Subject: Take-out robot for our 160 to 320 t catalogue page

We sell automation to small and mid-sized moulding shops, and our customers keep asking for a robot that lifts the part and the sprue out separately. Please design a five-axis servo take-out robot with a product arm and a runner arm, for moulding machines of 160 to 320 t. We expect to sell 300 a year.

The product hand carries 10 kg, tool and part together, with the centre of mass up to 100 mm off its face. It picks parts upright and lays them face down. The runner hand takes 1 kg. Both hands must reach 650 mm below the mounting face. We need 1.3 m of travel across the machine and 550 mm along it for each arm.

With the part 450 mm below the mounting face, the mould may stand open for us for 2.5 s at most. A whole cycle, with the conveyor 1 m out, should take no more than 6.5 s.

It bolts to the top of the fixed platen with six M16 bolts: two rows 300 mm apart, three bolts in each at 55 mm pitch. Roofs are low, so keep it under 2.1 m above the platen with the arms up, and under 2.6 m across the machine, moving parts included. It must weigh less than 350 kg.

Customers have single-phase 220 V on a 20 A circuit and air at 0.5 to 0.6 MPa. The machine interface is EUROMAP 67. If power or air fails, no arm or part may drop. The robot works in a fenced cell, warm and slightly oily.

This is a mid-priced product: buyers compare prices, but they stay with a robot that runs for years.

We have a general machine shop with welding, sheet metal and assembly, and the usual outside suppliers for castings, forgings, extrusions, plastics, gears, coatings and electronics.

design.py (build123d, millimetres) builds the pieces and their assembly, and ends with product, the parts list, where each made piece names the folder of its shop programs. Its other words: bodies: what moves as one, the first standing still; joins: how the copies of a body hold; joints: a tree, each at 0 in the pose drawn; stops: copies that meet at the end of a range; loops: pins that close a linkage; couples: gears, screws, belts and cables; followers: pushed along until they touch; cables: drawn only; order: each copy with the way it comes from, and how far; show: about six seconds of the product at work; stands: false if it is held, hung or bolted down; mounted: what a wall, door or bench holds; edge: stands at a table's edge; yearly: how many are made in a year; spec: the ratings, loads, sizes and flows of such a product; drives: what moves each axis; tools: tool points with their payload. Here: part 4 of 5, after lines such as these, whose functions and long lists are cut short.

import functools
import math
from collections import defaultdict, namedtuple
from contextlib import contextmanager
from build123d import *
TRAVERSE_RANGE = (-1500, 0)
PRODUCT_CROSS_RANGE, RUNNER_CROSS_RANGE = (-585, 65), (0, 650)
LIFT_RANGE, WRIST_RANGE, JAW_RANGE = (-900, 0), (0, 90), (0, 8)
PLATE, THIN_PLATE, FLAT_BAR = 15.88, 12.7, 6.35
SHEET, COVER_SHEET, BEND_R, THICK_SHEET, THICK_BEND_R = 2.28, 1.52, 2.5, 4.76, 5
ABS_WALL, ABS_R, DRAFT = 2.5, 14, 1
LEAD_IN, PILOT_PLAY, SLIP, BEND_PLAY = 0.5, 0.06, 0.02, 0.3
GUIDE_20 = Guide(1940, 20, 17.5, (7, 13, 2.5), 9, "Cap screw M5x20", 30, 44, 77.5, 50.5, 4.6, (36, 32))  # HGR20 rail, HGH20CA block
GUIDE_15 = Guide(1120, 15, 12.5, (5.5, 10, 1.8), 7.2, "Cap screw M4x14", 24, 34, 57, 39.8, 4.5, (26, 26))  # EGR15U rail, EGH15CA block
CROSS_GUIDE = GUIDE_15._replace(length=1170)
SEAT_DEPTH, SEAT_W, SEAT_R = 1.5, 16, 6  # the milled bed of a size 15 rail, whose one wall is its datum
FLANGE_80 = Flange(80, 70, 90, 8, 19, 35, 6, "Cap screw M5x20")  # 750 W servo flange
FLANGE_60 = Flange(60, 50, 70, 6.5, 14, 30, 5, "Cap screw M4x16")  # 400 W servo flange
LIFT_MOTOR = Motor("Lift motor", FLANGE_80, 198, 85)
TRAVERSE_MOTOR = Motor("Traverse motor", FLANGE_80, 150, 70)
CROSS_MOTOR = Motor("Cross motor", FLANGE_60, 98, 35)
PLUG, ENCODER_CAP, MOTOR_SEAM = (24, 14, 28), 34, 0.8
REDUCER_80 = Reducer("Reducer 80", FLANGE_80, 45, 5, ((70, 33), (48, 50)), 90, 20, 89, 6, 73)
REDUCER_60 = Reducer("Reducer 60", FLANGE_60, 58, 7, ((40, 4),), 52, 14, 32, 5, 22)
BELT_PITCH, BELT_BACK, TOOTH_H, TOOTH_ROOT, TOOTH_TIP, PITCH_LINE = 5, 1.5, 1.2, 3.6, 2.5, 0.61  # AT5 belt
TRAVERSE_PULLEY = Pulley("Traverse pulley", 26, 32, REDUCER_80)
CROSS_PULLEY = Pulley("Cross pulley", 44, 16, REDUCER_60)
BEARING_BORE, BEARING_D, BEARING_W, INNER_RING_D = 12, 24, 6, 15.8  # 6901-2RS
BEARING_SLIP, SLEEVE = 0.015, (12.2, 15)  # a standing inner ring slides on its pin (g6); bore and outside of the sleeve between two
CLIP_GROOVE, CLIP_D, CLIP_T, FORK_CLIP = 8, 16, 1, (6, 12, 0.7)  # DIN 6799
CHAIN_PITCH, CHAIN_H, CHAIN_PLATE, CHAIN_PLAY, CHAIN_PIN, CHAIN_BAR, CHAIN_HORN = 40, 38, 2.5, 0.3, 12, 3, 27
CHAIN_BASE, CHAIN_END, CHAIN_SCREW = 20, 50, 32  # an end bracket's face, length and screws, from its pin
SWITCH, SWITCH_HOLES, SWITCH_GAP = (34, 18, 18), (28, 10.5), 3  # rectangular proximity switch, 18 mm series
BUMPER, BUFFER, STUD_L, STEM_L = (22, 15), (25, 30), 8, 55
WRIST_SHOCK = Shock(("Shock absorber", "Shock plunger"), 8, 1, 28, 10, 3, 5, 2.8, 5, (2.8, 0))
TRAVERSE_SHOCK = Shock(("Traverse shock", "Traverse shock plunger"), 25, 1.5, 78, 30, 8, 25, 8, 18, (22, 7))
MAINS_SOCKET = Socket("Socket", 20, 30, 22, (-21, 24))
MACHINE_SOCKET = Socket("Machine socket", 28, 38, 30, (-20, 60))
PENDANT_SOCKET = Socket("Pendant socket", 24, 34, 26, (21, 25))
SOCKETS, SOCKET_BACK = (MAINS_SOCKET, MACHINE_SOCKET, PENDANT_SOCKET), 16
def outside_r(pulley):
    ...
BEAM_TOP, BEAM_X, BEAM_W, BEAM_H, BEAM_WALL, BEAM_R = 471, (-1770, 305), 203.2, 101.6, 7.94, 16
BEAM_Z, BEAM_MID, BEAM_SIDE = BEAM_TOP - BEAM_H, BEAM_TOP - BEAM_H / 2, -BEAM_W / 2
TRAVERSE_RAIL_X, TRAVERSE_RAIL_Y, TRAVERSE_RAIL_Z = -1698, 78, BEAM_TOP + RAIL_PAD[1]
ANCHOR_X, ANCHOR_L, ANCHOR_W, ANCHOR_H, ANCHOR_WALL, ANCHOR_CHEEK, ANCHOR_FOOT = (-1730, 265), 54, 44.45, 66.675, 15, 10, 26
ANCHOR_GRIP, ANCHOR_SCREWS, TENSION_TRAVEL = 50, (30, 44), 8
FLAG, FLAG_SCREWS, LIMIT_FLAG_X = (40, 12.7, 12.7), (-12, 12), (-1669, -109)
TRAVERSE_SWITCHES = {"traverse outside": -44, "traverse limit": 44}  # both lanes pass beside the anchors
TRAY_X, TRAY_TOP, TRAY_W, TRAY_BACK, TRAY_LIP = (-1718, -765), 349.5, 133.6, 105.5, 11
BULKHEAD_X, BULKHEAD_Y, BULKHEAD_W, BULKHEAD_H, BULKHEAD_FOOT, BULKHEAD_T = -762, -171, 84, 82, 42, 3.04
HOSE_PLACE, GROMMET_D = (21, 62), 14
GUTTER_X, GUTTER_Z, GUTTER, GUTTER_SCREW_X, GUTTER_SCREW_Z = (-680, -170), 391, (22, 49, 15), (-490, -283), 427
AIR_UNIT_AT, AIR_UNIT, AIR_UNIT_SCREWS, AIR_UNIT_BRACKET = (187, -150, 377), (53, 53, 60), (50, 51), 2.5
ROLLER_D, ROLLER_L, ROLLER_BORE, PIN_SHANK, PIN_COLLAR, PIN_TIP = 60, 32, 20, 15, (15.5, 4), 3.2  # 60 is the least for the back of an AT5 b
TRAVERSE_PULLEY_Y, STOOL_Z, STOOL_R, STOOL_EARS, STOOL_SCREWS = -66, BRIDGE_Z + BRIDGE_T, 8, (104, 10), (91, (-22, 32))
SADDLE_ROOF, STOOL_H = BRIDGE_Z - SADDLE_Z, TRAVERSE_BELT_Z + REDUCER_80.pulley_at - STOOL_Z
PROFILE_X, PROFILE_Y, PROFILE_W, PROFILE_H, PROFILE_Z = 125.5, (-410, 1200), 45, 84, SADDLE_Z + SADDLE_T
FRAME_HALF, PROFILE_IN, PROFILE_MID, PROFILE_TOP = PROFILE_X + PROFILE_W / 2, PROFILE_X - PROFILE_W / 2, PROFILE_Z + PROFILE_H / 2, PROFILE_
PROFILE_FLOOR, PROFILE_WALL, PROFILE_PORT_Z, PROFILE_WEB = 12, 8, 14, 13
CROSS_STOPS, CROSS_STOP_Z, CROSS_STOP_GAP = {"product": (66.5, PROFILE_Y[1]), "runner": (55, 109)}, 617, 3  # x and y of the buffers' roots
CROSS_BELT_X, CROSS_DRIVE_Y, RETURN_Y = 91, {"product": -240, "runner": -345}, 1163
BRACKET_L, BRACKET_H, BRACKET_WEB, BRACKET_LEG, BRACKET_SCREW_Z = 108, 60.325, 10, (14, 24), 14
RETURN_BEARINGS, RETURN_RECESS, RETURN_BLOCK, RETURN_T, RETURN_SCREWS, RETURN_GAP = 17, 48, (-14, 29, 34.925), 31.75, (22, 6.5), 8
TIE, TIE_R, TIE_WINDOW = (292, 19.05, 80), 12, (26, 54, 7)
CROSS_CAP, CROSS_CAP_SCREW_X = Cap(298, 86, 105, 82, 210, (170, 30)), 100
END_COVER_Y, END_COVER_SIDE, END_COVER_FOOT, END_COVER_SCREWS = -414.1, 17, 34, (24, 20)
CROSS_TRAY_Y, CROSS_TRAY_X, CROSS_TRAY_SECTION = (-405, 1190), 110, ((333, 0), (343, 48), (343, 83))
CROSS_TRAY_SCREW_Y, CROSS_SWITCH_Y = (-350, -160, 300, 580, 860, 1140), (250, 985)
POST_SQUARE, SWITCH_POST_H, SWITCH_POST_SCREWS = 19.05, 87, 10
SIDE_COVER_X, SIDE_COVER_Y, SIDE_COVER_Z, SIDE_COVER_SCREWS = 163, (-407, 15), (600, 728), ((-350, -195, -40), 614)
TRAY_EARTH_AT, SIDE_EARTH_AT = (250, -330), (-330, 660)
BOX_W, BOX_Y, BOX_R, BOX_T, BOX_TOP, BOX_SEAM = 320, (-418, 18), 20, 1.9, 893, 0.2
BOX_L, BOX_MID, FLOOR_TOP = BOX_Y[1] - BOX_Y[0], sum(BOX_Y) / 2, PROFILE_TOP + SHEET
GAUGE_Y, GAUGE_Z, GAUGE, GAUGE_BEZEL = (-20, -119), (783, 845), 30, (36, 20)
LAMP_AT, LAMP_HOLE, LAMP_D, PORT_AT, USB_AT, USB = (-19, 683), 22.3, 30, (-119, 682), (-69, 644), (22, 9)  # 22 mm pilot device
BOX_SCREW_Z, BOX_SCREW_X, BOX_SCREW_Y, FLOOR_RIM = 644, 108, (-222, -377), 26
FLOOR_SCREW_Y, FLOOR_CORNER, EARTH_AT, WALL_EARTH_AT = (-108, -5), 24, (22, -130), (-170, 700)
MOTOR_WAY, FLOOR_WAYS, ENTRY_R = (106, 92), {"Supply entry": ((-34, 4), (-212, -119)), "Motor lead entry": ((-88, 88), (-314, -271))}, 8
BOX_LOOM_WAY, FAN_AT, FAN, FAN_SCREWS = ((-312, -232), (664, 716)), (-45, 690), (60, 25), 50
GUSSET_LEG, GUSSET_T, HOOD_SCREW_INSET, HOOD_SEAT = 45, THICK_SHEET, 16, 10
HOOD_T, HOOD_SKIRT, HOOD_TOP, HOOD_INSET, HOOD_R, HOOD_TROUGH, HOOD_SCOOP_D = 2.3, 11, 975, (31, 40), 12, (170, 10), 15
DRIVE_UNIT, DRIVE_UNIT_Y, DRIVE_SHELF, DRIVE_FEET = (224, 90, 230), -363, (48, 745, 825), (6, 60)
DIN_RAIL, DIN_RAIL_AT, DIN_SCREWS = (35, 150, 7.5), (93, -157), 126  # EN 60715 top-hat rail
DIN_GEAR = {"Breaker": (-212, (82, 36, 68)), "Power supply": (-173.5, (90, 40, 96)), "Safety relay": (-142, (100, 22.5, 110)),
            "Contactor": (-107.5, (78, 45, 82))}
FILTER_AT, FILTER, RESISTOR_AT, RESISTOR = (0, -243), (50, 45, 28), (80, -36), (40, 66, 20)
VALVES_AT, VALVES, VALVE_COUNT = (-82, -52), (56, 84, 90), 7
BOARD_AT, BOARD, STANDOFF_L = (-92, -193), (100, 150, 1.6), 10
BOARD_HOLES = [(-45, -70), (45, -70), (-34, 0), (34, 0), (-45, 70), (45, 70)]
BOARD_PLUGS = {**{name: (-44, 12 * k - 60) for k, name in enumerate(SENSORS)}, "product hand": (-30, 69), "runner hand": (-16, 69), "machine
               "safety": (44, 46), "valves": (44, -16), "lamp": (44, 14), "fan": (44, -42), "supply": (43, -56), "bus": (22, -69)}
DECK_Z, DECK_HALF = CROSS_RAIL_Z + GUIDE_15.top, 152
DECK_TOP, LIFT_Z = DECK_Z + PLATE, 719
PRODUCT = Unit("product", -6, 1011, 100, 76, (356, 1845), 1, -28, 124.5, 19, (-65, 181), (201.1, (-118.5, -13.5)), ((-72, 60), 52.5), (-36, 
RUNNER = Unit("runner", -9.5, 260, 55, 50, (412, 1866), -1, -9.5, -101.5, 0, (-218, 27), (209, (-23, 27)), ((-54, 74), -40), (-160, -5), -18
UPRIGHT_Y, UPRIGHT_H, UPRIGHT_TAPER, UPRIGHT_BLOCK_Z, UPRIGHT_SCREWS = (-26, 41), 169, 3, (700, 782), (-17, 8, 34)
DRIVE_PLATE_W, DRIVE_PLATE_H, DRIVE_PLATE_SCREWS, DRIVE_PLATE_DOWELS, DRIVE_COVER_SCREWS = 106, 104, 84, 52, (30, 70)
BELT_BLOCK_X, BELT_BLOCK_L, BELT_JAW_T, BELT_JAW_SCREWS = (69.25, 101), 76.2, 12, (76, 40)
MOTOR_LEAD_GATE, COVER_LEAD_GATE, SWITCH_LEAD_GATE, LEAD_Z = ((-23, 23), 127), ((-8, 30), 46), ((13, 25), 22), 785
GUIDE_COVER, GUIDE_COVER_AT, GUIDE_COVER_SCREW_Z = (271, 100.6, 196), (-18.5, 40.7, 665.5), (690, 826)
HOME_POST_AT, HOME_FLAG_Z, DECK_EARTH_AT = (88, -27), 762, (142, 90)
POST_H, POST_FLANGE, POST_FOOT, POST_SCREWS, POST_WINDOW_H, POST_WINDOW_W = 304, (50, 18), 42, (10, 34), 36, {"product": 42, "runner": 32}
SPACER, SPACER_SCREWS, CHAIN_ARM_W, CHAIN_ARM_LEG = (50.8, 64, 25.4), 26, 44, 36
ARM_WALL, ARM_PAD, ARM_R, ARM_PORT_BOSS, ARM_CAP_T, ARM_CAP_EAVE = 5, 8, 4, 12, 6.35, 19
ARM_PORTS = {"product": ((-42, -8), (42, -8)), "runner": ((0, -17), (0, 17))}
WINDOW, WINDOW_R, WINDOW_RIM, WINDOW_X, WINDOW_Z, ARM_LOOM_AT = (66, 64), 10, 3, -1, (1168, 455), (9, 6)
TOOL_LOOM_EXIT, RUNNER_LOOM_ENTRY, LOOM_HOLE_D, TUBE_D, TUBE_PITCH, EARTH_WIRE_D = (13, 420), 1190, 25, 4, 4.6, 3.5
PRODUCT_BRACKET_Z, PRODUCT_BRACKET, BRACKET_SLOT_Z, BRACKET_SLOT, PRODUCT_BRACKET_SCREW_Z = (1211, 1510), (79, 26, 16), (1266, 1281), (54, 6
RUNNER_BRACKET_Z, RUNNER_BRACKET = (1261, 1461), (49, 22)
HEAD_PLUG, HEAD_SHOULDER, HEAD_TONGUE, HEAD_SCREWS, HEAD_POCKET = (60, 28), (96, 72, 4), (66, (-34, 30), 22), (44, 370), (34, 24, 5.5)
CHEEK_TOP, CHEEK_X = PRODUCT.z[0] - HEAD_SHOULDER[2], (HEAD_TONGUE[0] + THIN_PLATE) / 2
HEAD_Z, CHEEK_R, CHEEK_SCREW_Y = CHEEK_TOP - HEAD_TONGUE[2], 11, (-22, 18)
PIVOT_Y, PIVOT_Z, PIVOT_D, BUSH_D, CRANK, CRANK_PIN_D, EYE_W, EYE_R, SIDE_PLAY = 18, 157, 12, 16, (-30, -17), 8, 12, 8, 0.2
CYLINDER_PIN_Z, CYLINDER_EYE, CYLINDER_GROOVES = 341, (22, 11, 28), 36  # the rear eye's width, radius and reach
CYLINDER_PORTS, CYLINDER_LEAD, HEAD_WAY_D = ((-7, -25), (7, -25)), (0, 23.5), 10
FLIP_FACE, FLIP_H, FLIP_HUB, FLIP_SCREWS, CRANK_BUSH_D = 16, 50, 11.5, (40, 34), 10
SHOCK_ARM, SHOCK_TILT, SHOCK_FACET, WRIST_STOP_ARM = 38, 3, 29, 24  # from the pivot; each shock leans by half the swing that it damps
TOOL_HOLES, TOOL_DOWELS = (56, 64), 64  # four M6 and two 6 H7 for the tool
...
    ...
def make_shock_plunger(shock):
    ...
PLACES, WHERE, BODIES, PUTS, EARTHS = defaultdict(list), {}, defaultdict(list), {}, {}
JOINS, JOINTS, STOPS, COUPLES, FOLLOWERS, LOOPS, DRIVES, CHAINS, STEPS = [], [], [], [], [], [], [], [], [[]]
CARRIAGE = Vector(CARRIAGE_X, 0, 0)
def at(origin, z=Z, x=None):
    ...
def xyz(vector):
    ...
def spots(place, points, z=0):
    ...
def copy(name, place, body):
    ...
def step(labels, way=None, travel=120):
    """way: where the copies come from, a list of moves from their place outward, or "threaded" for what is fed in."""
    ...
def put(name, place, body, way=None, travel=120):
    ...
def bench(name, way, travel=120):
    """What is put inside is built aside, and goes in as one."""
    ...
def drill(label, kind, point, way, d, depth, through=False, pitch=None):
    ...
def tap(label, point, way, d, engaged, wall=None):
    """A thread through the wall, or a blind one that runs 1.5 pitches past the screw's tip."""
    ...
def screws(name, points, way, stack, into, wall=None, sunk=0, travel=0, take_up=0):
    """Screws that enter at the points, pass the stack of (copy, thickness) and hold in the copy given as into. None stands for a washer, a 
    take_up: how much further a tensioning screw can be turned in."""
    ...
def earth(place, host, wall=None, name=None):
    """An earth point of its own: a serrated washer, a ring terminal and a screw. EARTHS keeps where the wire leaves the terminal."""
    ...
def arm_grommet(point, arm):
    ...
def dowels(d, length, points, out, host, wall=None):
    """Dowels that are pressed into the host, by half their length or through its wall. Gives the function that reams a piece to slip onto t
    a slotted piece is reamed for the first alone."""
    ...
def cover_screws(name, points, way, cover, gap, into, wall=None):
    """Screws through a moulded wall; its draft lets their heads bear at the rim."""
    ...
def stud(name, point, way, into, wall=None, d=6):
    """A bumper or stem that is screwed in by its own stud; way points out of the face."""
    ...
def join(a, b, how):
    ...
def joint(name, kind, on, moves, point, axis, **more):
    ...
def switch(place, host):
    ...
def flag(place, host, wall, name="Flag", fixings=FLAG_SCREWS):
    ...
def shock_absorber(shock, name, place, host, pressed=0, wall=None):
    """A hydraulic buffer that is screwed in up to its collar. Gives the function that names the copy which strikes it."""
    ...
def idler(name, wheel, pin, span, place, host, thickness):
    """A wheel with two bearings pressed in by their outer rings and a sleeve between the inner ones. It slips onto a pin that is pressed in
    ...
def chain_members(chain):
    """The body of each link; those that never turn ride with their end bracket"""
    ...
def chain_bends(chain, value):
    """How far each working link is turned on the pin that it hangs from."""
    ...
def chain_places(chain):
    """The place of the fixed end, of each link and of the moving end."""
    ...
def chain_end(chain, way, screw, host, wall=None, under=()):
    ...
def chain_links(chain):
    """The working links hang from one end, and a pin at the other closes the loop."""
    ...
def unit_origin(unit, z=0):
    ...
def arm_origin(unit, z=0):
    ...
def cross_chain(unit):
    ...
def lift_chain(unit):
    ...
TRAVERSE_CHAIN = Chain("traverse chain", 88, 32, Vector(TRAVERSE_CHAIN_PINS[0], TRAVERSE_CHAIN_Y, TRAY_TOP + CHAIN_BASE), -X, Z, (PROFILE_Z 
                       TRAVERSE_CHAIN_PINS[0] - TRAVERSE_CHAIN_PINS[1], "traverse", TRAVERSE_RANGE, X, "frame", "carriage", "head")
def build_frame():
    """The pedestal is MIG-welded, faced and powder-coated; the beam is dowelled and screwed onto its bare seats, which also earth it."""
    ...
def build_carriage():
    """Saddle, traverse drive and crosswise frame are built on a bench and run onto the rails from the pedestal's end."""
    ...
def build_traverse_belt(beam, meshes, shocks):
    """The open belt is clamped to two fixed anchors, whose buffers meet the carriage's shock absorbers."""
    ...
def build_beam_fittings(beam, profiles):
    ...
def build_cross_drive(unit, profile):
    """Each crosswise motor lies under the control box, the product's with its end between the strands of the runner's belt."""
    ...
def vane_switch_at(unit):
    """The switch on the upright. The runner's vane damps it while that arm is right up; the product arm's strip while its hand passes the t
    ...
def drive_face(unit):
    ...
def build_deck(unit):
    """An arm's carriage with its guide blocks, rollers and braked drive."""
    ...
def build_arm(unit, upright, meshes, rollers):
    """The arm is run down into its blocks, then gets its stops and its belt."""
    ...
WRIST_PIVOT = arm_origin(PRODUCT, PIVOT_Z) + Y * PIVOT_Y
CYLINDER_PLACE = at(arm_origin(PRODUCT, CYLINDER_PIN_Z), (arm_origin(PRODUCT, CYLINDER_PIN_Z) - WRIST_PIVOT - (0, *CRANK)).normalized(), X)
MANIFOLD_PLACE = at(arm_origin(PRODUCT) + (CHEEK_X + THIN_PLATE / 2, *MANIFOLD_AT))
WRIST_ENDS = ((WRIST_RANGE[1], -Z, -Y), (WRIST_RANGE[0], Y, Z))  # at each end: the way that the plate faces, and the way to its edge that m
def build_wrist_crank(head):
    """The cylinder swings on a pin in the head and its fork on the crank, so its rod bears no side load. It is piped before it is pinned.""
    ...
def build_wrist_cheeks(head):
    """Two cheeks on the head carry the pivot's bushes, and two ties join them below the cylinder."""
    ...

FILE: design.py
def build_tool_plate(flip, cheeks):
    """At either end of its swing the plate's back meets two shock absorbers, and comes to rest on two stop screws that set it square."""
    tilt, shocks, back = math.radians(SHOCK_TILT), [], WRIST_PIVOT + Y * FLIP_FACE
    pressed = round(WRIST_SHOCK.collar + WRIST_SHOCK.stroke - FLIP_FACE + facet(SHOCK_ARM), 1)
    for angle, out, edge in WRIST_ENDS:
        for side, cheek in cheeks.items():
            place = at(WRIST_PIVOT + X * (side * CHEEK_X) + edge * SHOCK_ARM + out * facet(SHOCK_ARM), out * math.cos(tilt) - edge * math.sin(tilt))
            shocks.append(shock_absorber(WRIST_SHOCK, f"wrist buffer {len(shocks) + 1}", place, cheek, 0 if angle else pressed))
    locate = dowels(6, 16, [back + Z * z for z in about(FLIP_SCREWS[1])], Y, flip)
    with bench("tool plate", Y):
        plate = put("Tool plate", at(back), "wrist")
        for (angle, _, _), z in zip(WRIST_ENDS, about(2 * WRIST_STOP_ARM)):
            for side, cheek in cheeks.items():
                seat = back + (side * CHEEK_X, 0, z)
                tap(plate, seat + Y * THIN_PLATE, -Y, 6, 0, THIN_PLATE)
                screw = put("Set screw M6x16", at(seat + Y * (CHEEK_R - FLIP_FACE + 16), Y), "wrist", Y, 25)
                put("Thin nut M6", at(seat, -Y), "wrist", -Y, 10)
                STOPS.append({"joint": "wrist", "at": angle, "between": [screw, cheek]})
    locate(plate, THIN_PLATE)
    face = at(back + Y * THIN_PLATE, Y, X)
    screws("Cap screw M5x16", spots(face, grid(*FLIP_SCREWS)), -Y, [(plate, THIN_PLATE)], flip, sunk=5.5)
    for point in spots(face, grid(*TOOL_HOLES)):
        tap(plate, point, -Y, 6, 0, THIN_PLATE)
    for x in about(TOOL_DOWELS):
        drill(plate, "seat", face.origin + X * x, -Y, 6, THIN_PLATE, True)
    for struck_by in shocks:
        struck_by(plate)
    return face.origin, plate


def build_wrist(arm):
    """The cylinder pushes the crank down to hold the tool plate upright, and draws it up to flip it face down."""
    body, axis, height = "product arm", arm_origin(PRODUCT), HEAD_TONGUE[2] + HEAD_SHOULDER[2] + HEAD_PLUG[1]
    with bench("wrist", -Z, 60):
        head = put("Wrist head", at(axis + Z * HEAD_Z), body)
        for x, y in (*CYLINDER_PORTS, CYLINDER_LEAD):
            drill(head, "clear", axis + (x, y, HEAD_Z + height), -Z, HEAD_WAY_D, height, True)
        flip = build_wrist_crank(head)
        cheeks = build_wrist_cheeks(head)
        put("Dowel 12x90", at(WRIST_PIVOT - X * 45, X), "wrist", X, 100)
        tap(flip, WRIST_PIVOT + Y * FLIP_FACE, -Y, 5, 0, FLIP_FACE - PIVOT_D / 2 + 1)
        put("Set screw M5x8", at(WRIST_PIVOT + Y * (PIVOT_D / 2 + 8), Y), "wrist", Y, 12)
        tool = build_tool_plate(flip, cheeks)
        middle, (screw_y, screw_span) = MANIFOLD_PLACE.origin + X * MANIFOLD[0], MANIFOLD_SCREWS
        bar = copy("Manifold", MANIFOLD_PLACE, body)
        outlets = [copy("Fitting", at(middle + (0, -screw_y / 2, (k - (MANIFOLD_WAYS - 1) / 2) * MANIFOLD_PITCH), X), body) for k in range(MANIFOLD_WAYS)]
        inlets = [copy("Inlet fitting", at(point), body) for point in spots(MANIFOLD_PLACE, MANIFOLD_INLETS, MANIFOLD[2] / 2)]
        step([bar, *outlets, *inlets], X, 40)
        screws("Cap screw M4x30", [middle + (0, screw_y, z) for z in about(screw_span)], -X, [(bar, MANIFOLD[0])], cheeks[1], THIN_PLATE, 4.5)
    for way, wall in ((Y, ARM_WALL), (-Y, ARM_PAD)):
        points = [axis + (x, 0, HEAD_SCREWS[1]) - way * (PRODUCT.d / 2) for x in about(HEAD_SCREWS[0])]
        screws("Button screw M6x20", points, way, [(arm, wall), (None, SIDE_PLAY / 2)], head)
    arm_grommet(axis + (PRODUCT.w / 2, *TOOL_LOOM_EXIT), arm)
    return tool


def build_gripper(arm):
    body, foot = "runner arm", arm_origin(RUNNER, RUNNER.z[0])
    mount = put("Gripper mount", at(foot), body, -Z)
    drill(mount, "clear", foot, -Z, MOUNT_WAY_D, MOUNT_T, True)
    screws("Cap screw M5x25", [foot + (x, y, -MOUNT_T) for x, y in ARM_PORTS["runner"]], Z, [(mount, MOUNT_T)], arm)
    top, ways = arm_origin(RUNNER, GRIPPER_TOP), {"jaw": X, "other jaw": -X}
    case = copy("Gripper", at(top), body)
    fingers = [copy("Finger", at(top - Z * GRIPPER[2], Z, out), name) for name, out in ways.items()]
    pinion = copy("Pinion", at(top - Z * GRIPPER[2]), "gripper pinion")
    ports = [copy("Gripper fitting", at(point), body) for point in spots(at(top), GRIPPER_PORTS)]
    step([case, *fingers, pinion, *ports], X, 60)
    screws("Cap screw M5x20", [arm_origin(RUNNER, GRIPPER_SCREWS[1]) + (-GRIPPER[0] / 2 - MOUNT_T, y, 0) for y in about(GRIPPER_SCREWS[0])], X, [(mount, MOUNT_T)], case)
    for finger, (name, out) in zip(fingers, ways.items()):
        jaw = put("Jaw", at(arm_origin(RUNNER, JAW_Z[0]), Z, out), name, out, 30)
        points = [arm_origin(RUNNER, JAW_SCREWS[1]) + out * (FINGER_GAP + FINGER[0] + JAW_T) + Y * y for y in about(JAW_SCREWS[0])]
        screws("Cap screw M4x12", points, -out, [(jaw, JAW_T)], finger, FINGER[0])
        joint(name, "slide", body, name, top - Z * GRIPPER[2], out, range=list(JAW_RANGE))
    joint("gripper pinion", "hinge", body, "gripper pinion", top + Z * (14 - GRIPPER[2]), -Z)
    COUPLES.append({"follows": "gripper pinion", "drive": "jaw", "ratio": 360 / (math.pi * PINION_D), "between": [pinion, fingers[0]], "unit": True})
    COUPLES.append({"follows": "other jaw", "drive": "gripper pinion", "ratio": math.pi * PINION_D / 360, "between": [fingers[1], pinion], "unit": True})
    DRIVES.append({"joint": "jaw", "by": [case, fingers[0]], "rated": 105, "peak": 125, "speed": 80})  # a finger, at 0.5 and 0.6 MPa
    arm_grommet(arm_origin(RUNNER, RUNNER_LOOM_ENTRY) + X * (RUNNER.w / 2), arm)
    return arm_origin(RUNNER, JAW_Z[0] + JAW_BITE / 2), jaw


def build_chain_post(unit, deck, arm):
    body, title, chain, (back, sides) = f"{unit.name} carriage", unit.name.title(), lift_chain(unit), unit.tab
    label = put(f"{title} post", at(unit_origin(unit, DECK_TOP) + (back, sum(sides) / 2, 0)), body, X, 60)
    for y, way in zip(sides, (Y, -Y)):
        points = [unit_origin(unit, DECK_Z + PLATE / 2) + (back - x, y, 0) - way * (BEND_PLAY + SHEET) for x in POST_SCREWS]
        screws("Button screw M5x12", points, way, [(label, SHEET), (None, BEND_PLAY)], deck)
    if unit is PRODUCT:
        middle = chain.start + (CHAIN_BASE + SPACER[0], 0, -CHAIN_SCREW)
        spacer = put("Chain spacer", at(middle), body, Z, 260)
        screws("Button screw M5x12", [middle + (SHEET, y, 0) for y in about(SPACER_SCREWS)], -X, [(label, SHEET)], spacer)
        chain_end(chain, -1, "Button screw M5x12", spacer)
        root = arm_origin(unit, PRODUCT_BRACKET_Z[0]) + (PRODUCT_CHAIN_AT[0], -unit.d / 2, 0)
        bracket = put("Product bracket", at(root), "product arm", -Y)
        screws("Button screw M5x8", [root + (PRODUCT_BRACKET[1] - 7, -SHEET, z - root.Z) for z in PRODUCT_BRACKET_SCREW_Z], Y, [(bracket, SHEET)], arm, ARM_WALL)
        chain_end(chain, 1, "Button screw M5x8", bracket, SHEET)
    else:
        chain_end(chain, -1, "Button screw M5x8", label, SHEET)
        bracket = put("Runner bracket", at(arm_origin(unit, RUNNER_BRACKET_Z[0]) + X * (unit.w / 2)), "runner arm", X, 40)
        chain_end(chain, 1, "Button screw M5x12", arm, ARM_WALL, [(bracket, SHEET)])
    root = CARRIAGE + (back + SHEET, CROSS_CHAIN_PINS[unit.name][1] - CHAIN_SCREW, CROSS_CHAIN_TOP[unit.name])
    hanger = put(f"{title} chain arm", at(root), body, X, 40)
    points = [root + (THICK_SHEET, y, unit.side * (CHAIN_ARM_LEG - 12)) for y in about(CHAIN_ARM_W - 24)]
    screws("Button screw M5x10", points, -X, [(hanger, THICK_SHEET)], label, SHEET)
    chain_end(cross_chain(unit), 1, "Button screw M5x8", hanger, THICK_SHEET)


def build_unit(unit):
    """An arm with its carriage and hand, built on a bench and run onto the crosswise rails from their free end."""
    with bench(f"{unit.name} unit", Y, PROFILE_Y[1] + 300 - unit.y):
        deck, plate, uprights, meshes, rollers = build_deck(unit)
        arm = build_arm(unit, uprights[-1], meshes, rollers)
        if unit is PRODUCT:
            flag(at(arm_origin(unit, HOME_FLAG_Z) + (unit.w / 2, HOME_POST_AT[1], 0), X, Z), arm, ARM_WALL)
            foot = at(unit_origin(unit, DECK_TOP) + (*HOME_POST_AT, 0), Z, -X)
            post = put("Switch post", foot, "product carriage", Z)
            screws("Cap screw M4x20", spots(foot, [(x, 0) for x in about(SWITCH_POST_SCREWS)], -PLATE), Z, [(deck, PLATE)], post, sunk=4.5)
            switch(foot.offset(SWITCH_POST_H), post)
            for name, z in zip(("Upper window plug", "Lower window plug"), WINDOW_Z):
                join(put(name, at(arm_origin(unit, z) + (WINDOW_X, -unit.d / 2, 0), -Y, X), "product arm", -Y, 20), arm, "snap")
            edge = unit_origin(unit, DECK_Z + PLATE / 2) + (-PROFILE_X, unit.deck[0], 0)
            stud("Bumper", edge - Y * STEM_L, -Y, stud("Bumper stem", edge, -Y, deck))
        tool = (build_wrist if unit is PRODUCT else build_gripper)(arm)
        build_chain_post(unit, deck, arm)
    return deck, plate, uprights[0], tool


def build_cross_ends(profiles, drives, decks):
    """End tie, return pulleys and belts. Each return block stands on three screws: two beside the belt draw it, and one inboard pushes and sets the tracking."""
    middle = CARRIAGE + (0, PROFILE_Y[1], PROFILE_MID)
    with bench("end tie", Y):
        tie, wheels = put("End tie", at(middle), "carriage"), {}
        for unit in (RUNNER, PRODUCT):
            out, name = X * unit.side, f"{unit.name} return pulley"
            place = at(CARRIAGE + (0, RETURN_Y, PROFILE_MID) + out * (CROSS_BELT_X - pulley_width(CROSS_PULLEY) / 2 - PIN_COLLAR[1]), out, Y)
            carrier = put("Return block", place, "carriage", -Y)
            pull, push = (Vector((place.origin - out * x).X, middle.Y + TIE[1], PROFILE_MID) for x in (RETURN_SCREWS[1], RETURN_T - RETURN_SCREWS[1]))
            screws("Cap screw M6x40", [pull + Z * z for z in about(RETURN_SCREWS[0])], -Y, [(tie, TIE[1]), (None, RETURN_GAP)], carrier, take_up=RETURN_GAP)
            tap(tie, push, -Y, 6, 0, TIE[1])
            put("Set screw M6x20", at(push - Y * (TIE[1] + RETURN_GAP - 20), Y), "carriage", Y, 30)
            wheels[unit.name] = idler(name, "Return pulley", "Return pin", RETURN_BEARINGS, place, carrier, RETURN_T)
            stud("Buffer", CARRIAGE + (unit.side * CROSS_STOPS["product"][0], PROFILE_Y[1], CROSS_STOP_Z), -Y, tie)
    for side, profile in profiles.items():
        screws("Cap screw M8x35", [middle + (side * PROFILE_X, TIE[1], z) for z in about(2 * PROFILE_PORT_Z)], -Y, [(tie, TIE[1])], profile)
    for unit in (RUNNER, PRODUCT):
        out, name, (pulley, _, meshes), body = X * unit.side, f"{unit.name} cross", drives[unit.name], f"{unit.name} carriage"
        belt = put(f"{unit.name.title()} cross belt", at(CARRIAGE + (unit.side * CROSS_BELT_X, CROSS_DRIVE_Y[unit.name], PROFILE_MID), X, Y), "carriage", "threaded")
        root = unit_origin(unit, PROFILE_MID + outside_r(CROSS_PULLEY)) + Y * unit.jaw_y
        spacer = put("Belt block", at(root + Z * BELT_BACK, Z, out), body, [Y * -200, Z * 60])
        jaw = put("Belt jaw", at(root, Z, out), body, [Z * -30, Y * (-300 * unit.side), out * -25, Z * -60])
        points = [Vector(root.X, root.Y + y, DECK_TOP) + out * BELT_JAW_SCREWS[0] for y in about(BELT_JAW_SCREWS[1])]
        screws("Cap screw M5x50", points, -Z, [(decks[unit.name], PLATE), (spacer, DECK_Z - root.Z - BELT_BACK)], jaw, BELT_JAW_T + BELT_BACK, 5.5)
        meshes(jaw)
        COUPLES.append({"follows": f"{unit.name} return pulley", "drive": f"{name} pulley", "between": [wheels[unit.name], pulley], "belt": belt})
    cap = put("Cross cap", at(middle + Y * 0.3, Y, -X), "carriage", Y)
    lean = TIE[1] / 2 * math.tan(math.radians(DRAFT))
    points = [middle + (x, TIE[1] / 2, CROSS_CAP.h / 2 - lean) for x in about(2 * CROSS_CAP_SCREW_X)]
    cover_screws("Button screw M4x10", points, -Z, cap, (CROSS_CAP.h - TIE[2]) / 2 - ABS_WALL - lean, tie)
    cover = put("End cover", at(CARRIAGE + (0, END_COVER_Y, PROFILE_Z)), "carriage", -Y)
    for side, profile in profiles.items():
        points = [CARRIAGE + (side * PROFILE_X + x - side * 1.5, END_COVER_Y + END_COVER_SCREWS[0], PROFILE_Z - COVER_SHEET) for x in about(END_COVER_SCREWS[1])]
        screws("Button screw M4x10", points, Z, [(cover, COVER_SHEET)], profile, PROFILE_FLOOR)
    for y in CROSS_SWITCH_Y:  # each looks up at the tab of its deck
        switch(at(CARRIAGE + (FRAME_HALF, y, DECK_Z - SWITCH_GAP - SWITCH_HOLES[0]), X, Z), profiles[1])
    tray = put("Cross tray", at(CARRIAGE + Z * PROFILE_Z), "carriage", X)
    screws("Button screw M5x12", [CARRIAGE + (PROFILE_X, y, PROFILE_Z - SHEET) for y in CROSS_TRAY_SCREW_Y], Z, [(tray, SHEET)], profiles[1], PROFILE_FLOOR)
    earth(at(CARRIAGE + (*TRAY_EARTH_AT, PROFILE_Z), Z, -X), tray, SHEET)
    for unit in (RUNNER, PRODUCT):
        chain_end(cross_chain(unit), -1, "Button screw M5x8", tray, SHEET)
    return tray


def build_box(profiles, fit_motor):
    """The floor carries all the gear; the wall drops over it and the hood closes it."""
    def on_floor(x, y):
        return CARRIAGE + (x, y, FLOOR_TOP)
    posts = [CARRIAGE + (BOARD_AT[0] + x, BOARD_AT[1] + y, PROFILE_TOP) for x, y in BOARD_HOLES]
    with bench("box floor", Z, 200):
        floor = put("Box floor", at(CARRIAGE + Z * PROFILE_TOP), "carriage")
        standoffs = [copy("Standoff", at(point), "carriage") for point in posts]
        step(standoffs, -Z, 15)
        for point, standoff in zip(posts, standoffs):
            drill(floor, "press", point + Z * SHEET, -Z, 4.2, SHEET, True)
            join(standoff, floor, "press")
    fit_motor()
    unit = put("Drive unit", at(on_floor(0, DRIVE_UNIT_Y)), "carriage", Z)
    for side, profile in profiles.items():
        points = [on_floor(side * PROFILE_X, DRIVE_UNIT_Y + y) + Z * DRIVE_FEET[0] for y in about(DRIVE_FEET[1])]
        screws("Cap screw M5x16", points, -Z, [(unit, DRIVE_FEET[0]), (floor, SHEET)], profile, PROFILE_WALL)
        screws("Button screw M5x10", [on_floor(side * PROFILE_X, y) for y in FLOOR_SCREW_Y], -Z, [(floor, SHEET)], profile, PROFILE_WALL)
    board = put("IO board", at(CARRIAGE + (*BOARD_AT, PROFILE_TOP + STANDOFF_L)), "carriage", Z)
    for point, standoff in zip(posts, standoffs):
        screws("Button screw M3x6", [point + Z * (STANDOFF_L + BOARD[2])], -Z, [(board, BOARD[2])], standoff, STANDOFF_L)
    din = put("DIN rail", at(on_floor(*DIN_RAIL_AT)), "carriage", Z)
    screws("Button screw M4x6", [on_floor(DIN_RAIL_AT[0], DIN_RAIL_AT[1] + y) + Z for y in about(DIN_SCREWS)], -Z, [(din, 1)], floor, SHEET)
    for name, (y, _) in DIN_GEAR.items():
        join(put(name, at(on_floor(DIN_RAIL_AT[0], y)), "carriage", Z), din, "snap")
    for name, (x, y), lugs in (("Mains filter", FILTER_AT, X * (FILTER[0] / 2 + 6)), ("Braking resistor", RESISTOR_AT, Y * (RESISTOR[1] / 2 + 6)), ("Valves", VALVES_AT, Y * (VALVES[1] / 2 + 6))):
        case = put(name, at(on_floor(x, y)), "carriage", Z)
        screws("Button screw M4x8", [on_floor(x, y) + lugs * s + Z * 2 for s in (-1, 1)], -Z, [(case, 2)], floor, SHEET)
    earth(at(on_floor(*EARTH_AT), Z, -Y), floor, SHEET)
    for name, (x, y) in FLOOR_WAYS.items():
        join(put(name, at(on_floor(sum(x) / 2, sum(y) / 2)), "carriage", Z, 20), floor, "snap")
    left, corners = CARRIAGE - X * (BOX_W / 2), grid(2, 2)
    with bench("box wall", Z, 300):
        wall, gussets = put("Box wall", at(CARRIAGE), "carriage"), []
        for (sx, sy), leg in zip(corners, (X, -Y, Y, -X)):
            gussets.append(put("Gusset", at(CARRIAGE + (sx * (BOX_W / 2 - BOX_T), BOX_MID + sy * (BOX_L / 2 - BOX_T), BOX_TOP), Z, leg), "carriage", Z))
            join(gussets[-1], wall, "weld")
        place = at(CARRIAGE + (BOX_W / 2 - BOX_T, *FAN_AT), -X, Y)
        fan = put("Fan", place, "carriage", -X, 40)
        screws("Button screw M4x10", spots(place, grid(FAN_SCREWS, FAN_SCREWS), -BOX_T), -X, [(wall, BOX_T)], fan)
        earth(at(CARRIAGE + (BOX_W / 2 - BOX_T, *WALL_EARTH_AT), -X, Z), wall, BOX_T)
    join(put("Loom entry", at(CARRIAGE + (BOX_W / 2, *(sum(span) / 2 for span in BOX_LOOM_WAY)), X), "carriage", X, 20), wall, "snap")
    for way, points in ((X, [(-BOX_W / 2, y) for y in BOX_SCREW_Y]), (-X, [(BOX_W / 2, y) for y in BOX_SCREW_Y]), (Y, [(x, BOX_Y[0]) for x in about(2 * BOX_SCREW_X)])):
        screws("Button screw M4x8", [CARRIAGE + (x, y, BOX_SCREW_Z) for x, y in points], way, [(wall, BOX_T)], floor, SHEET)
    for y in GAUGE_Y:
        for z in GAUGE_Z:
            parts = [copy(name, at(left + (0, y, z), -X), "carriage") for name in ("Pressure switch", "Pressure switch face")]
            step(parts, -X, 30)
            join(parts[0], wall, "snap")
            join(*parts, "glue")  # the switch is sold with its face sheet stuck on
    join(put("USB port", at(left + (0, *USB_AT), -X), "carriage", -X, 30), wall, "snap")
    join(put("Port grommet", at(left + (0, *PORT_AT), -X), "carriage", -X, 12), wall, "snap")
    put("Lamp", at(left + (0, *LAMP_AT), -X), "carriage", -X, 45)
    put("Lamp nut", at(left + (BOX_T, *LAMP_AT), X), "carriage", X, 40)
    rim = at(CARRIAGE + (0, BOX_MID, BOX_TOP))
    seats = spots(rim, grid(BOX_W - 2 * HOOD_SCREW_INSET, BOX_L - 2 * HOOD_SCREW_INSET))
    spacers = [stud("Hood spacer", seat, Z, gusset, GUSSET_T, 4) for seat, gusset in zip(seats, gussets)]
    hood = put("Hood", rim, "carriage", Z)
    for seat, spacer in zip(seats, spacers):
        screws("Button screw M4x8", [seat + Z * (HOOD_SEAT + HOOD_T)], -Z, [(hood, HOOD_T)], spacer)


def build_covers(tray, units):
    with bench("side cover", Z):
        cover = put("Side cover", at(CARRIAGE + (0, SIDE_COVER_Y[0], SIDE_COVER_Z[1])), "carriage")
        earth(at(CARRIAGE + (CROSS_TRAY_SECTION[2][0], *SIDE_EARTH_AT), -X, Z), cover, COVER_SHEET)
    points = [CARRIAGE + (CROSS_TRAY_SECTION[2][0] + COVER_SHEET, y, SIDE_COVER_SCREWS[1]) for y in SIDE_COVER_SCREWS[0]]
    screws("Button screw M4x6", points, -X, [(cover, COVER_SHEET)], tray, SHEET)
    cover = put("Guide cover", at(unit_origin(PRODUCT) + GUIDE_COVER_AT), "product carriage", [Z * 200, Y * 140])
    for z in GUIDE_COVER_SCREW_Z:
        face = GUIDE_COVER_AT[1] - GUIDE_COVER[1] / 2 + (z - GUIDE_COVER_AT[2]) * math.tan(math.radians(DRAFT))
        edge = PRODUCT.rail_y + UPRIGHT_Y[0] + UPRIGHT_TAPER * (z - DECK_TOP) / UPRIGHT_H - 0.05
        point = arm_origin(PRODUCT, z) + (SEAT_DEPTH - PRODUCT.w / 2 - GUIDE_15.top - PLATE / 2, face, 0)
        cover_screws("Button screw M4x8", [point], Y, cover, edge - face - ABS_WALL, units["product"][2])


def build_drive_cover(unit, plate):
    face, out = drive_face(unit) + Z * (DECK_TOP - LIFT_Z), Y * unit.side
    cover = put(f"{unit.name.title()} drive cover", at(face), f"{unit.name} carriage", Z)
    points = [face + (THIN_PLATE / 2, 0, z) + out * (DRIVE_PLATE_W / 2 + COVER_SHEET) for z in DRIVE_COVER_SCREWS]
    screws("Button screw M4x8", points, -out, [(cover, COVER_SHEET)], plate)


def build_robot():
    beam = build_frame()
    with bench("carriage", X, 500):
        profiles, traverse, shocks = build_carriage()
    joint("traverse", "slide", "frame", "carriage", CARRIAGE + (0, TRAVERSE_RAIL_Y, TRAVERSE_RAIL_Z), X, range=list(TRAVERSE_RANGE))
    build_traverse_belt(beam, traverse.meshes, shocks)
    build_beam_fittings(beam, profiles)
    drives = {unit.name: build_cross_drive(unit, profiles[unit.side]) for unit in (RUNNER, PRODUCT)}
    units = {unit.name: build_unit(unit) for unit in (RUNNER, PRODUCT)}
    joint("product cross", "slide", "carriage", "product carriage", unit_origin(PRODUCT, PROFILE_TOP) + X * PROFILE_X, Y, range=list(PRODUCT_CROSS_RANGE))
    joint("runner cross", "slide", "carriage", "runner carriage", unit_origin(RUNNER, PROFILE_TOP) + X * PROFILE_X, Y, range=list(RUNNER_CROSS_RANGE),
          after={"product cross": PRODUCT_CROSS_RANGE[1]})
    tray = build_cross_ends(profiles, drives, {name: parts[0] for name, parts in units.items()})
    build_covers(tray, units)
    for unit in (RUNNER, PRODUCT):
        build_drive_cover(unit, units[unit.name][1])
        chain_links(cross_chain(unit))
        chain_links(lift_chain(unit))
    build_box(profiles, traverse.fit_motor)
    return {name: parts[3] for name, parts in units.items()}


TOOLS = build_robot()


# ================================================================ Cables and tubes
Station = namedtuple("Station", "body at way")
CABLES = []
BLACK, RED, GREY, AIR, EARTH = "black rubber", "#b02a22 plastic", "#3a3a3c plastic", "#1f4f5f plastic", "#9ab832 plastic"


def begin(body, point, way):
    return [Station(body, Vector(point), way)]


def onward(route, radius, origin, *legs):
    """Leads a route on through corners; each leg names the coordinates that change, from the origin."""
    body, corners, route = route[-1].body, [route[-1].at], list(route)
    for leg in legs:
        corners.append(Vector(*(leg[k] + o if k in leg else c for k, o, c in zip("xyz", origin, corners[-1]))))
    for a, p, b in zip(corners, corners[1:], corners[2:]):
        before, after = (p - a).normalized(), (b - p).normalized()
        half = math.acos(min(before.dot(after), 1)) / 2
        reach, bulge = radius * math.tan(half), radius / math.cos(half) - radius
        for point, way in ((p - before * reach, before), (p + (after - before).normalized() * bulge, (before + after).normalized()), (p + after * reach, after)):
            if (point - route[-1].at).dot(way) > 1:
                route.append(Station(body, point, way))
    return route + [Station(body, corners[-1], (corners[-1] - corners[-2]).normalized())]


def backward(route):
    return [Station(s.body, s.at, -s.way) for s in route[::-1]]


def through(chain):
    """From the fixed end of a chain, through the middle of each link, to its moving end."""
    places, bodies = chain_places(chain), [chain.on, *chain_members(chain), chain.to]
    along = [-10, *[CHAIN_PITCH / 2] * chain.links, 10]
    return [Station(body, place.origin + place.x_dir * x, place.x_dir) for body, place, x in zip(bodies, places, along)]


def beside(route, across, a, b):
    """One cable of a loom: a along the loom's width, which starts along across, and b over its height."""
    out, last = [], route[0].way
    for s in route:
        across, last = across - (last + s.way) * (across.dot(s.way) / (1 + last.dot(s.way))), s.way
        out.append(Station(s.body, s.at + across * a + s.way.cross(across) * b, s.way))
    return out


def lead(route, d, origin, *legs):
    return onward(route, 3.4 * d, origin, *legs)


def cable(d, finish, route, origin=CARRIAGE, *legs):
    route = lead(route, d, origin, *legs) if legs else route
    CABLES.append({"d": d, "finish": finish, "through": [[s.body, xyz(s.at), xyz(s.way)] for s in route]})


def crossings(place, size):
    """Diameter and place of each cable that passes through a rectangle of this size."""
    found = []
    for run in CABLES:
        points = [place.to_local_coords(Vector(point)) for _, point, _ in run["through"]]
        for a, b in zip(points, points[1:]):
            if a.Z * b.Z < 0 and abs((p := a + (b - a) * (a.Z / (a.Z - b.Z))).X) < size[0] / 2 and abs(p.Y) < size[1] / 2:
                found.append((run["d"], p.X, p.Y))
    return found


def to_board(plug):
    x, y = BOARD_PLUGS[plug]
    return dict(x=BOARD_AT[0] + x, y=BOARD_AT[1] + y), dict(z=PROFILE_TOP + STANDOFF_L + BOARD[2])


DRIVE_FRONT = DRIVE_UNIT_Y + DRIVE_UNIT[1] / 2
SHELF_Y, SHELF_Z = DRIVE_FRONT + DRIVE_SHELF[0], DRIVE_SHELF[1]
VALVE_FACE, VALVE_TOP = VALVES_AT[1] - VALVES[1] / 2, FLOOR_TOP + VALVES[2] + 16


def gear(name, x):
    """A terminal on top of a device on the top-hat rail."""
    y, size = DIN_GEAR[name]
    return DIN_RAIL_AT[0] + x, y, FLOOR_TOP + size[2]


def down_to(terminal):
    x, y, z = terminal
    return dict(x=x, y=y), dict(z=z)

def route_supply():
    """Mains, machine interface, stop circuits, pendant and air: from the bulkhead through the traverse chain into the box."""
    rise, ground, breaker = sum(FLOOR_WAYS["Supply entry"][0]) / 2, Vector(), DIN_RAIL_AT[0] - DIN_GEAR["Breaker"][1][0] / 2

    def pole(place, x, aside=0, up=0):
        return dict(x=x, y=BULKHEAD_Y + place[0] + aside, z=TRAY_TOP + place[1] + up)

    def run(d, finish, lane, inside, *outside):
        cable(d, finish, backward(lead(beside(through(TRAVERSE_CHAIN), Y, lane, 0), d, CARRIAGE, dict(x=rise), *inside)), ground, dict(x=-890), *outside)
    cups = dict(x=BULKHEAD_X - SOCKET_BACK)
    run(10, BLACK, -26, (dict(z=662), dict(x=breaker)), pole(MAINS_SOCKET.at, -815), cups)
    run(11, BLACK, -13, (dict(z=745), *to_board("machine")), pole(MACHINE_SOCKET.at, -815, -5), cups)
    run(6, BLACK, -2, (dict(z=780), *down_to(gear("Safety relay", -15))), pole(MACHINE_SOCKET.at, -815, 5, 4), cups)
    run(8, BLACK, 8, (dict(z=805), dict(y=SHELF_Y)), pole(PENDANT_SOCKET.at, -815, 3), cups)
    run(8, "#e8e8e4 plastic", 21, (dict(z=660), dict(x=-74), dict(y=VALVE_FACE)), pole(HOSE_PLACE, -815), dict(x=-728),
        dict(x=-688, y=BEAM_SIDE - GUTTER[0] / 2, z=GUTTER_Z + 7), dict(x=20), dict(x=110, y=AIR_UNIT_AT[1], z=AIR_UNIT_AT[2]), dict(x=AIR_UNIT_AT[0] - AIR_UNIT[0] / 2 - 8))
    link = begin("frame", tuple(pole(PENDANT_SOCKET.at, cups["x"], -5).values()), -X)  # the pendant's stop button, in series with the machine's
    cable(5, GREY, link, ground, dict(x=-800), pole(MACHINE_SOCKET.at, -800, 5, -4), cups)
    cable(EARTH_WIRE_D, EARTH, begin(*EARTHS["Beam tray"]), ground, dict(x=-835), pole(MAINS_SOCKET.at, -800, -7.5), cups)
    cable(EARTH_WIRE_D, EARTH, begin(*EARTHS["Bulkhead"]), ground, dict(x=-830), pole(MAINS_SOCKET.at, -830, 6, 5), cups)
    lug = EARTHS["Beam"][1]
    cable(EARTH_WIRE_D, EARTH, begin(*EARTHS["strap"]), ground, dict(x=lug.X), dict(y=lug.Y, z=lug.Z - 10), dict(z=lug.Z))


def route_box():
    """Wiring inside the box, and the leads of the motors and switches that ride on the traverse carriage."""
    def wire(d, finish, start, way, *legs):
        cable(d, finish, begin("carriage", CARRIAGE + start, way), CARRIAGE, *legs)

    def cores(finishes, start, way, across, *legs):
        route = lead(begin("carriage", CARRIAGE + start, way), 4, CARRIAGE, *legs)
        for k, finish in enumerate(finishes):
            cable(1.8, finish, beside(route, across, 5 * k - 2.5 * (len(finishes) - 1), 0))
    filter_top, wall = FLOOR_TOP + FILTER[2], -BOX_W / 2
    wire(7, GREY, gear("Breaker", -10), Z, dict(z=725), dict(x=18, y=FILTER_AT[1] + 14), dict(z=filter_top))
    for name, d, x, z in (("Contactor", 7, 0, 740), ("Power supply", 5, -16, 750)):
        wire(d, GREY, gear(name, -14), Z, dict(z=z + 2), dict(x=x, y=FILTER_AT[1] + 14), dict(z=filter_top))
    wire(7, GREY, gear("Contactor", 18), Z, dict(z=765), dict(y=-190), dict(x=98, y=-230), dict(y=SHELF_Y))
    wire(4, GREY, gear("Safety relay", 2), Z, dict(z=756), *down_to(gear("Contactor", 2)))
    wire(4, GREY, gear("Safety relay", 18), Z, dict(z=754), *down_to(gear("Power supply", 18)))
    wire(5, GREY, gear("Safety relay", -6), Z, dict(z=768), *to_board("safety"))
    wire(5, GREY, gear("Safety relay", 10), Z, dict(z=812), dict(y=SHELF_Y))
    wire(5, GREY, gear("Power supply", 10), Z, dict(z=760), *to_board("supply"))
    legs = dict(y=-159), dict(y=DIN_GEAR["Breaker"][0] + 10, z=648), dict(x=DIN_RAIL_AT[0] - DIN_GEAR["Breaker"][1][0] / 2)
    cable(EARTH_WIRE_D, EARTH, begin(*EARTHS["Box floor"]), CARRIAGE, *legs)
    cable(EARTH_WIRE_D, EARTH, begin(*EARTHS["Box wall"]), CARRIAGE, dict(z=800), dict(x=100), dict(y=SHELF_Y))
    between_looms = dict(y=sum(BOX_LOOM_Y.values()) / 2)
    cable(EARTH_WIRE_D, EARTH, begin(*EARTHS["Cross tray"]), CARRIAGE, dict(x=210), between_looms, dict(z=BOX_LOOM_Z), dict(x=90), dict(z=SHELF_Z))
    cable(EARTH_WIRE_D, EARTH, begin(*EARTHS["Side cover"]), CARRIAGE, dict(z=BOX_LOOM_Z + 12), between_looms, dict(x=100), dict(z=SHELF_Z))
    wire(6, GREY, (*RESISTOR_AT, FLOOR_TOP + RESISTOR[2]), Z, dict(z=785), dict(y=SHELF_Y))
    wire(5, GREY, (BOARD_AT[0] + BOARD_PLUGS["bus"][0], SHELF_Y, 760), Y, dict(y=-235), dict(z=722), *(dict(z=680, **to_board("bus")[0]), to_board("bus")[1]))
    wire(6, GREY, (VALVES_AT[0] - 18, VALVE_FACE + 7.5, VALVE_TOP), Z, dict(z=762), *to_board("valves"))
    cores((RED, BLACK), (BOX_W / 2 - 14, FAN_AT[0], FAN_AT[1] + FAN[0] / 2), Z, Y, dict(z=770), *to_board("fan"))
    cores((RED, BLACK, GREY), (wall + 33, LAMP_AT[0] - 9, LAMP_AT[1]), -Y, X, dict(y=-108), dict(z=716), *to_board("lamp"))
    wire(4, BLACK, (wall + 18, *USB_AT), X, dict(x=-122), dict(z=755), dict(x=-95, y=-225), dict(y=SHELF_Y))
    for k, (y, z) in enumerate([(y, z) for y in GAUGE_Y for z in GAUGE_Z], 1):
        wire(TUBE_D, AIR, (wall + 14, y - 6, z - 6), X, dict(x=-118), dict(x=VALVES_AT[0] + 8 * k - 12, y=VALVES_AT[1] + 23 * (2.5 - k)), dict(z=VALVE_TOP))
        plug, down = to_board(f"gauge {k}")
        wire(3, GREY, (wall + 14, y + 6, z + 6), X, dict(x=-130), dict(z=z - 36), dict(z=700, **plug), down)
    top = STOOL_Z + STOOL_H + REDUCER_80.length
    for d, z, level in ((8, top + TRAVERSE_MOTOR.power_at, 772), (6, top + TRAVERSE_MOTOR.length - ENCODER_CAP / 2, 790)):
        wire(d, BLACK, (6, TRAVERSE_PULLEY_Y - FLANGE_80.square / 2 - PLUG[1], z), -Y, dict(y=-140), dict(y=-215, z=level), dict(y=SHELF_Y))
    for unit in (PRODUCT, RUNNER):
        front, y = PROFILE_IN - BRACKET_WEB - BRACKET_LEG[1] - REDUCER_60.length, CROSS_DRIVE_Y[unit.name] - unit.side * (FLANGE_60.square + PLUG[1]) / 2
        for d, back in ((7, CROSS_MOTOR.power_at), (6, CROSS_MOTOR.length - ENCODER_CAP / 2)):
            wire(d, BLACK, (unit.side * (front - back), y, PROFILE_MID + PLUG[0] / 2), Z, dict(z=SHELF_Z))
    for k, (plug, y) in enumerate(TRAVERSE_SWITCHES.items()):
        start = (-FRAME_HALF - 6 - 6 * k, y, BEAM_TOP + FLAG[2] + SWITCH_GAP + SWITCH[0])
        wire(3, GREY, start, Z, dict(z=PROFILE_Z + 3), dict(y=-80), dict(y=-105, z=PROFILE_Z - 3), dict(y=-125 - 5 * k), dict(x=-26 + 20 * k), dict(z=668 + 4 * k), *to_board(plug))
    for k, (plug, y) in enumerate(zip(("runner cross", "product cross"), CROSS_SWITCH_Y)):
        start = (FRAME_HALF + SWITCH[2] / 2, y, DECK_Z - SWITCH_GAP - SWITCH[0])
        wire(3, GREY, start, -Z, dict(z=PROFILE_Z + 2), dict(x=190 + 6 * k), dict(y=-271 - 5 * k), dict(z=670), dict(x=-10), *to_board(plug))


def route_unit(unit):
    """One loom from the box through the crosswise chain; the motor's leads end on the deck, the hand's go on through the upright chain."""
    name, origin, arm, s, cross, lift = unit.name, unit_origin(unit), arm_origin(unit), unit.side, cross_chain(unit), lift_chain(unit)
    leg, y = lift.start.X - origin.X, chain_y(unit)
    trunk = onward(begin("carriage", CARRIAGE + (110, BOX_LOOM_Y[name], BOX_LOOM_Z), X), LOOM_R, CARRIAGE, dict(x=unit.lane), dict(z=cross.start.Z), dict(y=cross.start.Y - 50))
    descent = () if unit is PRODUCT else (dict(y=y - 2 * LOOM_R - 8), dict(z=LOOM_Z))
    trunk = onward(trunk + through(cross), LOOM_R, origin, *descent, dict(y=y), dict(x=leg + LOOM_R + 8))
    hand = onward(trunk[-1:], 5.5 * TUBE_D, origin, dict(x=leg), dict(z=LOOM_Z + LOOM_R))[1:] + through(lift)

    def run(d, finish, beyond, a, b, far, far_legs, *box_legs, ends_on=None):
        route = beside(trunk, Z, a, s * b) + (beside(beyond, Y * -s, a, s * b) if beyond else [])
        end, *rest = backward(lead(route, d, far, *far_legs))
        cable(d, finish, [end._replace(body=ends_on or end.body), *rest], CARRIAGE, *box_legs)

    def over_drive(offset, z=LEAD_Z):
        return dict(x=123 + 0.75 * offset), dict(y=unit.drive_y + s * offset, z=LOOM_Z + offset / 2), dict(x=unit.belt_x + 56), dict(z=z)
    face = unit.belt_x - REDUCER_80.pulley_at
    motor, plug_z = face - REDUCER_80.length + PLUG[2] / 2, LIFT_Z + (FLANGE_80.square + PLUG[1]) / 2
    down = dict(x=face - 22), dict(x=face - 70, z=plug_z - 2)
    up = (dict(z=726), dict(y=SHELF_Y, z=766)) if unit is PRODUCT else (dict(z=SHELF_Z),)
    run(8, BLACK, None, 0, -6, origin, (*over_drive(8), *down, dict(x=motor - LIFT_MOTOR.power_at)), dict(x=49), *up)
    encoder = motor - LIFT_MOTOR.length + ENCODER_CAP / 2
    run(6, BLACK, None, -8, -6, origin, (*over_drive(18), *down, dict(x=encoder + 56), dict(x=encoder + 20, y=unit.drive_y + s * 5), dict(x=encoder)), dict(x=3 + 5 * s), *up)
    sensor = vane_switch_at(unit) - origin
    legs = (*over_drive(-2, 792), dict(x=sensor.X + 5), dict(y=sensor.Y + s * 26), dict(z=sensor.Z + SWITCH[2] / 2), dict(y=sensor.Y + s * SWITCH[1] / 2))
    run(3, GREY, None, 8, -6, origin, legs, dict(x=95), dict(x=70, y=BOX_LOOM_Y[name] + 16 * s), dict(x=-12), *to_board("product zone" if unit is PRODUCT else "runner home"))
    lug = EARTHS[f"{name.title()} deck"][1] - origin
    legs = dict(x=lug.X), dict(y=lug.Y - s * 39), dict(y=lug.Y - s * 11, z=lug.Z), dict(y=lug.Y)
    run(EARTH_WIRE_D, EARTH, None, -13.5, -6, origin, legs, dict(x=100), dict(x=80, z=660), dict(x=49 - 5 * s), dict(y=DRIVE_FRONT))
    if unit is PRODUCT:
        legs = dict(x=110), dict(y=HOME_POST_AT[1]), dict(z=DECK_TOP + SWITCH_POST_H + SWITCH[2] / 2), dict(x=HOME_POST_AT[0] + SWITCH[0] - SWITCH_HOLES[0])
        run(3, GREY, None, 13, -6, origin, legs, dict(x=95), dict(x=70, y=BOX_LOOM_Y[name] + 16), dict(x=-16), *to_board("product home"))
        hand = onward(hand, LOOM_R + 2, arm, dict(z=1245), dict(x=ARM_LOOM_AT[0], z=1212), dict(z=WINDOW_Z[0]), dict(y=ARM_LOOM_AT[1]), dict(z=540))
        (way_y, way_z), to_valves = TOOL_LOOM_EXIT, (dict(x=-64), dict(y=VALVE_FACE))
        inlets = [point - arm for point in spots(MANIFOLD_PLACE, MANIFOLD_INLETS, MANIFOLD[2] / 2 + 2)]
        ends = [(dict(z=520), dict(x=10 + row, y=way_y + across * TUBE_PITCH, z=480), dict(z=way_z + row), dict(x=p.X), dict(z=400), dict(y=p.Y, z=375), dict(z=p.Z))
                for p, (across, row) in zip(inlets, ((0.5, 4), (1, 0), (0, 0), (-1, 0), (-0.5, 4)))]
        for (x, y), rise in zip((*CYLINDER_PORTS, CYLINDER_LEAD), (2, 2, 0)):
            p = CYLINDER_PLACE.from_local_coords((x, y, rise - CYLINDER_EYE[2])) - arm
            ends.append((dict(z=480), dict(x=x, y=y, z=420), dict(z=CHEEK_TOP), dict(y=p.Y, z=p.Z)))
    else:
        to_valves = dict(x=-77), dict(y=VALVE_FACE)
        ends = [(dict(z=RUNNER_LOOM_ENTRY), dict(x=0), dict(z=520), dict(x=x, y=y, z=460), dict(z=GRIPPER_TOP + rise))
                for (x, y), rise in zip((*GRIPPER_PORTS, GRIPPER_LEAD), (2, 2, 0))]
    *tubes, reeds = [(hand, (k - (len(ends) - 1) / 2) * TUBE_PITCH, 6, arm, legs) for k, legs in enumerate(ends)]
    cylinder = "wrist cylinder" if unit is PRODUCT else None
    for k, tube in enumerate(tubes):
        run(TUBE_D, AIR, *tube, *to_valves, ends_on=cylinder if k >= len(MANIFOLD_INLETS) else None)
    run(4, GREY, *reeds, dict(x=-5), *to_board(f"{name} hand"), ends_on=cylinder)


route_supply()
route_box()
route_unit(PRODUCT)
route_unit(RUNNER)

# ================================================================ One working cycle: seconds, and where the axes go
CYCLE = [(0.7, {"product lift": -680, "runner lift": -660, "product cross": -320, "runner cross": 230, "jaw": 8}),  # down into the open mould
         (0.3, {"product cross": -250, "runner cross": 170}),  # up to the part and the sprue
         (0.2, {"jaw": 0}),  # grip
         (0.3, {"product cross": -320, "runner cross": 230}),  # strip them
         (0.7, {"product lift": 0, "runner lift": 0}),  # out of the mould
         (1.2, {"traverse": -1000, "wrist": 90, "product cross": -100}),  # along the beam
         (0.5, {"product lift": -500, "runner lift": -280}),  # down to the conveyor
         (0.2, {"jaw": 8}),  # let go
         (0.5, {"product lift": 0, "runner lift": 0, "jaw": 0}),
         (1.2, {"traverse": 0, "wrist": 0, "product cross": 0, "runner cross": 0})]


def show(tick=0.1):
    pose, steps, drawn = defaultdict(float), [], {chain.name: chain_bends(chain, 0) for chain in CHAINS}
    for seconds, goal in CYCLE:
        start, count = dict(pose), round(seconds / tick)
        for k in range(1, count + 1):
            eased = (k / count) ** 2 * (3 - 2 * k / count)
            move = {name: round(start.get(name, 0) + eased * (value - start.get(name, 0)), 2) for name, value in goal.items()}
            for chain in CHAINS:
                if chain.joint in goal:
                    move.update({name: round(bend - drawn[chain.name][name], 3) for name, bend in chain_bends(chain, move[chain.joint]).items()})
            steps.append({"move": {name: value for name, value in move.items() if value != pose[name]}, "seconds": tick, "steady": True})
            pose.update(move)
    return steps


def copies(name, piece):
    return [place.location * piece for place in PLACES[name]]


if __name__ == "__main__":
    assembly = Compound(children=[
        *copies("Foot", make_foot()),  # Foot
        *copies("Pedestal web", make_pedestal_web()),  # Pedestal web
        *copies("Pedestal side", make_pedestal_side()),  # Pedestal side
        *copies("Pedestal rib", make_pedestal_rib()),  # Pedestal rib
        *copies("Top plate", make_top_plate()),  # Top plate
        *copies("Dowel 8x16", make_dowel(8, 16)),  # Dowel 8x16
        *copies("Beam", make_beam()),  # Beam
        *copies("Sole pad", make_sole_pad()),  # Sole pad
        *copies("Rail pad", make_rail_pad()),  # Rail pad
        *copies("Traverse rail", make_rail(GUIDE_20, "Traverse rail")),  # Traverse rail
        *copies("Flag", make_flag()),  # Flag
        *copies("Zone strip", make_zone_strip()),  # Zone strip
        *copies("Saddle", make_saddle()),  # Saddle
        *copies("Traverse block", make_guide_block(GUIDE_20, "Traverse block")),  # Traverse block
        *copies("Roller bridge", make_roller_bridge()),  # Roller bridge
        *copies("Stool", make_stool()),  # Stool
        *copies("Reducer 80", make_reducer(REDUCER_80)),  # Reducer 80
        *copies("Reducer 80 output", make_reducer_output(REDUCER_80)),  # Reducer 80 output
        *copies("Reducer 80 input", make_reducer_input(REDUCER_80)),  # Reducer 80 input
        *copies("Traverse pulley", make_pulley(TRAVERSE_PULLEY)),  # Traverse pulley
        *copies("Roller pin", make_roller_pin()),  # Roller pin
        *copies("Roller", make_roller()),  # Roller
        *copies("Bearing outer ring", make_outer_ring()),  # Bearing outer ring
        *copies("Bearing inner ring", make_ring(BEARING_BORE, INNER_RING_D, BEARING_W)),  # Bearing inner ring
        *copies("Sleeve 20", make_ring(*SLEEVE, ROLLER_L - 2 * BEARING_W)),  # Sleeve 20
        *copies("Sleeve 5", make_ring(*SLEEVE, RETURN_BEARINGS - 2 * BEARING_W)),  # Sleeve 5
        *copies("E-clip", make_clip(CLIP_GROOVE, CLIP_D, CLIP_T)),  # E-clip
        *copies("Proximity switch", make_switch()),  # Proximity switch
        *copies("Traverse shock", make_shock(TRAVERSE_SHOCK)),  # Traverse shock
        *copies("Traverse shock plunger", make_shock_plunger(TRAVERSE_SHOCK)),  # Traverse shock plunger
        *copies("Stop post", make_stop_post()),  # Stop post
        *copies("Buffer", make_bumper(*BUFFER)),  # Buffer
        *copies("Left profile", make_left_profile()),  # Left profile
        *copies("Rail 15", make_rail(GUIDE_15, "Rail 15")),  # Rail 15
        *copies("Cross rail", make_rail(CROSS_GUIDE, "Cross rail")),  # Cross rail
        *copies("Bumper", make_bumper(*BUMPER)),  # Bumper
        *copies("Right profile", make_right_profile()),  # Right profile
        *copies("Belt anchor", make_belt_anchor()),  # Belt anchor
        *copies("Traverse belt", make_belt_run(ANCHOR_X[1] - ANCHOR_X[0] + ANCHOR_GRIP, TRAVERSE_PULLEY.belt)),  # Traverse belt
